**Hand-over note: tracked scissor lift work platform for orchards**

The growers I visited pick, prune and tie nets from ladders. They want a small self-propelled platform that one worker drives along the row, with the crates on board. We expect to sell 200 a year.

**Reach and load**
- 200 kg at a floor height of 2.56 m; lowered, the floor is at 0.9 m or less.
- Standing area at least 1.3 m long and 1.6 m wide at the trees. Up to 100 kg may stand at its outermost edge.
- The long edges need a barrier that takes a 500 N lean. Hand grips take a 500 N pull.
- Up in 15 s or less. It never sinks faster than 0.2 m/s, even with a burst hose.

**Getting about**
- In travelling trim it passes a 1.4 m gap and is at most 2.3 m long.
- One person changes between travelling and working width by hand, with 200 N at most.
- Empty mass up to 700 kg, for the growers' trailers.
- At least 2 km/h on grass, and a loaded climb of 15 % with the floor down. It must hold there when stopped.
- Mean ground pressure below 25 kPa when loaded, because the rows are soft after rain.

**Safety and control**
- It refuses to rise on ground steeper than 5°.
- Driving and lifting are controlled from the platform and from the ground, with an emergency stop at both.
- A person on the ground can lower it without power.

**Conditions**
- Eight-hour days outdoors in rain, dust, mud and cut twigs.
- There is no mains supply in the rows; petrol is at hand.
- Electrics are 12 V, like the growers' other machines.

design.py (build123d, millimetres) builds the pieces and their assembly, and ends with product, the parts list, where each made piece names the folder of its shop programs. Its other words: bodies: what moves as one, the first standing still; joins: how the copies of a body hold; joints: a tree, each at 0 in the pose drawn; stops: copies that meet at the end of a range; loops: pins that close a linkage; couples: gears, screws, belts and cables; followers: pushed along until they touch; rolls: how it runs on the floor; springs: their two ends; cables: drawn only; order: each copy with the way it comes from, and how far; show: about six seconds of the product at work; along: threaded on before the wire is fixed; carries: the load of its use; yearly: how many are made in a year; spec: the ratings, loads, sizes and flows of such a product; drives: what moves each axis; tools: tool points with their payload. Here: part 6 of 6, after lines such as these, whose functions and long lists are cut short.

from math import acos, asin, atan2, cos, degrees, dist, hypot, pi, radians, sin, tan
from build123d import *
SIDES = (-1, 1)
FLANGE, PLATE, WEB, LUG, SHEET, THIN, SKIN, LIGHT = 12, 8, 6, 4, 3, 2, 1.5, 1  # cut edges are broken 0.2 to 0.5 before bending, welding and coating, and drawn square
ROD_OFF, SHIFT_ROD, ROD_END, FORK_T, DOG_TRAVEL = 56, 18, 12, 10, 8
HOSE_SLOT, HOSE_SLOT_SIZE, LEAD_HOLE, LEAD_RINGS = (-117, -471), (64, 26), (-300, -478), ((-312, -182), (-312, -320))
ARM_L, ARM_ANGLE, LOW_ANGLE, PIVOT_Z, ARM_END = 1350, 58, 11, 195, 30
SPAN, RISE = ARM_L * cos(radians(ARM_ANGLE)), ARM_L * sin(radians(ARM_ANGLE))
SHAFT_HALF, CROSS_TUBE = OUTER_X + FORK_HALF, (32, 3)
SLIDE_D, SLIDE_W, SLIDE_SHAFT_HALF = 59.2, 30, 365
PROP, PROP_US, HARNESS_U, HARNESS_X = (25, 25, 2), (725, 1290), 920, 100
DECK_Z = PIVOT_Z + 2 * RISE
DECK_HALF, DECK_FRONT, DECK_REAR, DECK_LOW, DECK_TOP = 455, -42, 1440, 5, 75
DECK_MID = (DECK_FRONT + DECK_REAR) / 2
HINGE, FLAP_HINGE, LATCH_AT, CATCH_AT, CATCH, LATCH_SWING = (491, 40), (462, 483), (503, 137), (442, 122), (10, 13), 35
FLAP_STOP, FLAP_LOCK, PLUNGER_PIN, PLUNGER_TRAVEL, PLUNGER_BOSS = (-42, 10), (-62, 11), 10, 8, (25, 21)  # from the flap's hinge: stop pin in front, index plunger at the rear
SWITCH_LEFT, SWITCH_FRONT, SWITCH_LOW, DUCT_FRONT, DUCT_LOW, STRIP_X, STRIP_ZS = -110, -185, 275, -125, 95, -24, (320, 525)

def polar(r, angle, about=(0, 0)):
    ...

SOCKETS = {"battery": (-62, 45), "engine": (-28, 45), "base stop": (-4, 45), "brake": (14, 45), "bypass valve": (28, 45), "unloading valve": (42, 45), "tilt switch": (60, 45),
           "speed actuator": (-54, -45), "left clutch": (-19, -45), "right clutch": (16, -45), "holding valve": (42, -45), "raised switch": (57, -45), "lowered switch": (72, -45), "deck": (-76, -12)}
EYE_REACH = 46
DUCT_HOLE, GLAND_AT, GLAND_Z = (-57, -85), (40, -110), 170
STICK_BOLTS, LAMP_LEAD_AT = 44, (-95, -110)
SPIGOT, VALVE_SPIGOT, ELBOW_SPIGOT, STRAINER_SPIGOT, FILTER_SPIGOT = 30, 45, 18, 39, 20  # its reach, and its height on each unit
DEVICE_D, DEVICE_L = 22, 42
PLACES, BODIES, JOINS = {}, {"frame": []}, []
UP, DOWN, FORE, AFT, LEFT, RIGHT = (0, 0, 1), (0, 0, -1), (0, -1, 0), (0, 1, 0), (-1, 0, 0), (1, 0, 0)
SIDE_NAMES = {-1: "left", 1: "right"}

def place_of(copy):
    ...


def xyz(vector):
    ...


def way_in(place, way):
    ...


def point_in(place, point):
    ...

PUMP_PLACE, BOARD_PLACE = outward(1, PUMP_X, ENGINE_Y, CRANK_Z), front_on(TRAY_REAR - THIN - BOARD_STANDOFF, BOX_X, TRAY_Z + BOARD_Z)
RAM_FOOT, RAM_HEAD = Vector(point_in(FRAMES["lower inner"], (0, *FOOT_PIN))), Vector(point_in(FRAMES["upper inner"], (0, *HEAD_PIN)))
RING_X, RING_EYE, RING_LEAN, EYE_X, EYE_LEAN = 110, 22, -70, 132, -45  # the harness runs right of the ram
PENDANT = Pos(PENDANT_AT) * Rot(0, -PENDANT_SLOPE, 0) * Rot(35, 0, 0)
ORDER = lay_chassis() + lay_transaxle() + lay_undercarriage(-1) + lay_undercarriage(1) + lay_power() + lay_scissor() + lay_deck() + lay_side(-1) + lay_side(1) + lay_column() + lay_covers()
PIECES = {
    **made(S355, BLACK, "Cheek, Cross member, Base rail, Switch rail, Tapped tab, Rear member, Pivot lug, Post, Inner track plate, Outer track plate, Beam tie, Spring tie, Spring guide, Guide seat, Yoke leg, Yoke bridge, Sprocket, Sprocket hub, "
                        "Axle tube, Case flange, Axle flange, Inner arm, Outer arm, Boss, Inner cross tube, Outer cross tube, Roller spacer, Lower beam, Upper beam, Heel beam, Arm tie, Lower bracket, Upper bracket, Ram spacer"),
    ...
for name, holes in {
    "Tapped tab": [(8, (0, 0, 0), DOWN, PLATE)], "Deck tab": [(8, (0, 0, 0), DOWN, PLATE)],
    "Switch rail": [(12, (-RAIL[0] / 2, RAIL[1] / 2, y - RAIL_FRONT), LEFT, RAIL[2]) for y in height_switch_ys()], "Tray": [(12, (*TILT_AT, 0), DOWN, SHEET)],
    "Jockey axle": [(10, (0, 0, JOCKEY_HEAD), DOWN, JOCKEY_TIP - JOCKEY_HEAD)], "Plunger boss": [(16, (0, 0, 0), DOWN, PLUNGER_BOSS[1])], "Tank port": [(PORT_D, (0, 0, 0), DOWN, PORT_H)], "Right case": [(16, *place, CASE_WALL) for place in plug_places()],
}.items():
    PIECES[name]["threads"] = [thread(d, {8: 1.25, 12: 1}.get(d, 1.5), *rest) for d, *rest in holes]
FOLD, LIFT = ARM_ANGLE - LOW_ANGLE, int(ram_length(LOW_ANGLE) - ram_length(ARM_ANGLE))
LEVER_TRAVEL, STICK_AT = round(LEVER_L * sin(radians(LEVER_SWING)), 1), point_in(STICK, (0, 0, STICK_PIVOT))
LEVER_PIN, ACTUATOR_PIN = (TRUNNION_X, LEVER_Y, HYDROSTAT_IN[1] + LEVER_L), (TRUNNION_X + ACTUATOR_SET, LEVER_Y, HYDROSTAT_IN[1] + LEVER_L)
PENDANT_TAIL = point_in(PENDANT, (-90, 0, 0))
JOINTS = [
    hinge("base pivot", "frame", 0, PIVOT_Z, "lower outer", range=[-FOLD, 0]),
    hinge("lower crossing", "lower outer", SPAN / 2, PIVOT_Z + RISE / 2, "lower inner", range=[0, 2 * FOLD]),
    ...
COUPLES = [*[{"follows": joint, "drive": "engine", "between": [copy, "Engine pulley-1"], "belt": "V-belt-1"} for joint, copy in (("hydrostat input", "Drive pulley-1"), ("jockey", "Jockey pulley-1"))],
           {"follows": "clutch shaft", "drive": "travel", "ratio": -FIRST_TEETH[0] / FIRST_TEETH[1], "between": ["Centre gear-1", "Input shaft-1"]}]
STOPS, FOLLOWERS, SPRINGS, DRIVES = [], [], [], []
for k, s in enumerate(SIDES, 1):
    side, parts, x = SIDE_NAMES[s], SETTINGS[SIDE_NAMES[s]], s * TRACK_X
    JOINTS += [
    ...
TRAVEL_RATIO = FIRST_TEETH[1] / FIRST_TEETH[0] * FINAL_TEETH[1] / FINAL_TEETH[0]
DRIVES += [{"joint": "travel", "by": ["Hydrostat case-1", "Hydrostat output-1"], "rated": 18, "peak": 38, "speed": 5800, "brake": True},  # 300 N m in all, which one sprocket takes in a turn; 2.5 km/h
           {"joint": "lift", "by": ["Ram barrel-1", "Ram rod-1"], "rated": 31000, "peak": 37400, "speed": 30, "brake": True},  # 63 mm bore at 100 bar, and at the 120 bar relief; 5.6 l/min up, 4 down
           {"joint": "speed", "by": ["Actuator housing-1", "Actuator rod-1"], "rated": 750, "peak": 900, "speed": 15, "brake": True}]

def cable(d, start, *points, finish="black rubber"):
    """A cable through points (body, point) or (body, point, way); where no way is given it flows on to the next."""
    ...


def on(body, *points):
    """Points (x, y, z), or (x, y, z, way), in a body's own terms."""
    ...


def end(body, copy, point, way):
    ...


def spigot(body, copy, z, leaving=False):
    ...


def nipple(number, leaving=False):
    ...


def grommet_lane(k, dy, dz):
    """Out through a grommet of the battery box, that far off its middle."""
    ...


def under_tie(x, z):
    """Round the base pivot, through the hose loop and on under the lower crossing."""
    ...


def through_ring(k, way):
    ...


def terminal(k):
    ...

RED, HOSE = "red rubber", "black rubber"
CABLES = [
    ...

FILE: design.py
    cable(20, ("frame", point_in(BOARD_PLACE, (SOCKETS["deck"][0], SOCKETS["deck"][1] - 4, 24)), LEFT), *grommet_lane(1, 4, -2), *on("frame", (95, -55, 318), (55, 20, 272)), *under_tie(-40, -48), *on("lower outer", (95, 500, -45)),
          *on("lower inner", through_ring(0, FORE)), *on("lower outer", (105, 840, 0), (72, 1220, 0, AFT)), *on("upper inner", (-EYE_X, *polar(EYE_REACH, EYE_LEAN), LEFT), (-192, 110, -38, AFT), through_ring(1, AFT), (-RING_X, ARM_L / 2, -38), (-HARNESS_X, HARNESS_U, 0, AFT), (-45, 1160, 0)), *on("deck", (5, -22, -24), (-30, -80, 30), (*DUCT_HOLE, 170, UP), (*DUCT_HOLE, SWITCH_LOW + 8, UP)), terminal(4)),
    # column
    cable(5, end("deck", "Joystick base-1", (-15, 10, -48), DOWN), *on("deck", (10, -145, 468, LEFT)), terminal(10)),
    cable(5, end("deck", "Key switch-1", (0, 0, -DEVICE_L), DOWN), *on("deck", (10, -135, 440, LEFT)), terminal(8)),
    cable(5, end("deck", "Lift switch-1", (0, 0, -DEVICE_L), DOWN), *on("deck", (10, -120, 418, LEFT)), terminal(7)),
    cable(5, end("deck", "Stop button-1", (0, 0, -DEVICE_L), DOWN), *on("deck", (-45, -110, 500)), terminal(12)),
    cable(5, end("deck", "Lamp base-1", (20, -15, 7), (1, -0.6, 0)), *on("deck", (-120, -70, 722), (*LAMP_LEAD_AT, 620, DOWN), (*LAMP_LEAD_AT, 550, DOWN), (-60, -125, 490)), terminal(11), finish="light grey rubber"),
    cable(9, (*terminal(1)[:2], AFT), *on("deck", (5, -118, 335, (1, 0.5, -0.6)), (*GLAND_AT, 250, DOWN), (*GLAND_AT, GLAND_Z - 30, DOWN), (50, -112, 50), (166, -150, -415)), *on("frame", (383, -240, 1278), (612, -310, 832), (780, -345, 683)),
          ("pendant", PENDANT_TAIL, way_in(PENDANT, RIGHT))),
    # hoses: suction, pressure, return, lift, and the drain of the cylinder's rod side
    cable(16, spigot("frame", "Strainer-1", STRAINER_SPIGOT, True), spigot("frame", "Hose elbow-1", ELBOW_SPIGOT), finish=HOSE),
    cable(14, nipple(5, True), *on("frame", (-130, -402, 676, FORE), (-134, HOSE_SLOT[1], 604, DOWN), (-134, HOSE_SLOT[1], 400, DOWN)), nipple(1), finish=HOSE),
    cable(14, spigot("frame", "Return filter-1", FILTER_SPIGOT, True), *on("frame", (-100, HOSE_SLOT[1], 590, DOWN), (-100, HOSE_SLOT[1], 425, DOWN), (-116, -460, 362)), nipple(2), finish=HOSE),
    cable(14, nipple(3, True), *on("frame", (48, -310, 352), (45, -200, 378, AFT), (42, -130, 364), (20, -55, 310), (-18, 10, 286)), *under_tie(-88, -38), *on("lower outer", (-84, ARM_L / 2 - 40, -42, AFT)), spigot("barrel", "Holding valve-1", VALVE_SPIGOT), finish=HOSE),
    cable(12, nipple(4, True), *on("frame", (14, -320, 345), (27, -200, 374, AFT), (22, -135, 362), (0, -60, 305), (-38, 10, 280)), *under_tie(-108, -40), *on("lower outer", (-140, 500, -38), (-165, ARM_L / 2, -46), (-178, 770, -14)), *on("barrel", (-165, 55, 270)),
          spigot("barrel", "Hose elbow-2", ELBOW_SPIGOT), finish=HOSE),
]

product = {
    "name": "Tracked scissor work platform",
    "yearly": 200,
    "pieces": PIECES,
    "bodies": BODIES,
    "joins": JOINS,
    "joints": JOINTS,
    "stops": STOPS,
    "loops": [{"between": ["upper outer", "upper inner"], "at": xyz((0, SPAN / 2, PIVOT_Z + 1.5 * RISE)), "axis": list(RIGHT)},
              {"between": ["frame", "lower left roller"], "type": "slot", "at": xyz((-SHAFT_HALF - SLIDE_W / 2, SPAN, PIVOT_Z)), "axis": list(RIGHT), "along": list(AFT)},
              {"between": ["deck", "upper left roller"], "type": "slot", "at": xyz((-SHAFT_HALF - SLIDE_W / 2, SPAN, DECK_Z)), "axis": list(RIGHT), "along": list(AFT)},
              {"between": ["rod", "upper inner"], "at": xyz(RAM_HEAD), "axis": list(RIGHT)},
              {"between": ["speed rod", "speed lever"], "at": list(LEVER_PIN), "axis": list(AFT)}],
    "couples": COUPLES,
    "followers": FOLLOWERS,
    "springs": SPRINGS,
    "drives": DRIVES,
    "rolls": {"along": list(FORE), "wheels": [[f"{SIDE_NAMES[s]} sprocket", f"Sprocket-{k}"] for k, s in enumerate(SIDES, 1)], "driven_by": "left sprocket"},
    "cables": CABLES,
    "tools": [{"on": "Deck floor-1", "at": xyz((0, DECK_MID, DECK_Z + DECK_TOP + THIN)), "payload_kg": 200}],
    "carries": [{"on": ["Deck floor-1"], "newtons": 2000}],
    "order": ORDER,
    "show": [{"move": {"lift": LIFT}, "seconds": 2}, {"move": {"speed": LEVER_TRAVEL, "travel": 360 * TRAVEL_RATIO, "engine": 3600}, "seconds": 1.5},
             *[{"move": {"speed": 0, "left clutch": left, "right clutch": right}, "seconds": 0.3} for left, right in ((DOG_TRAVEL, 0), (0, 0), (0, DOG_TRAVEL), (0, 0))], {"move": {"lift": 0}, "seconds": 2},
             *[{"move": {f"{side} {joint}": to for side in SIDE_NAMES.values()}, "seconds": seconds}
               for joint, to, seconds in (("latch", LATCH_SWING, 0.3), ("panel", 90, 0.9), ("latch", 0, 0.2), ("plunger", PLUNGER_TRAVEL, 0.2), ("flap", 90, 0.6), ("plunger", 0, 0.2))]],
    "spec": {"grams": 550000, "volts": 12,
             "flows": [{"of": "oil", "bar": 120, "in": point_in(place_of("Hose nipple-1"), (0, 0, 20)), "out": point_in(place_of("Hose nipple-3"), (0, 0, 20))}]},
}
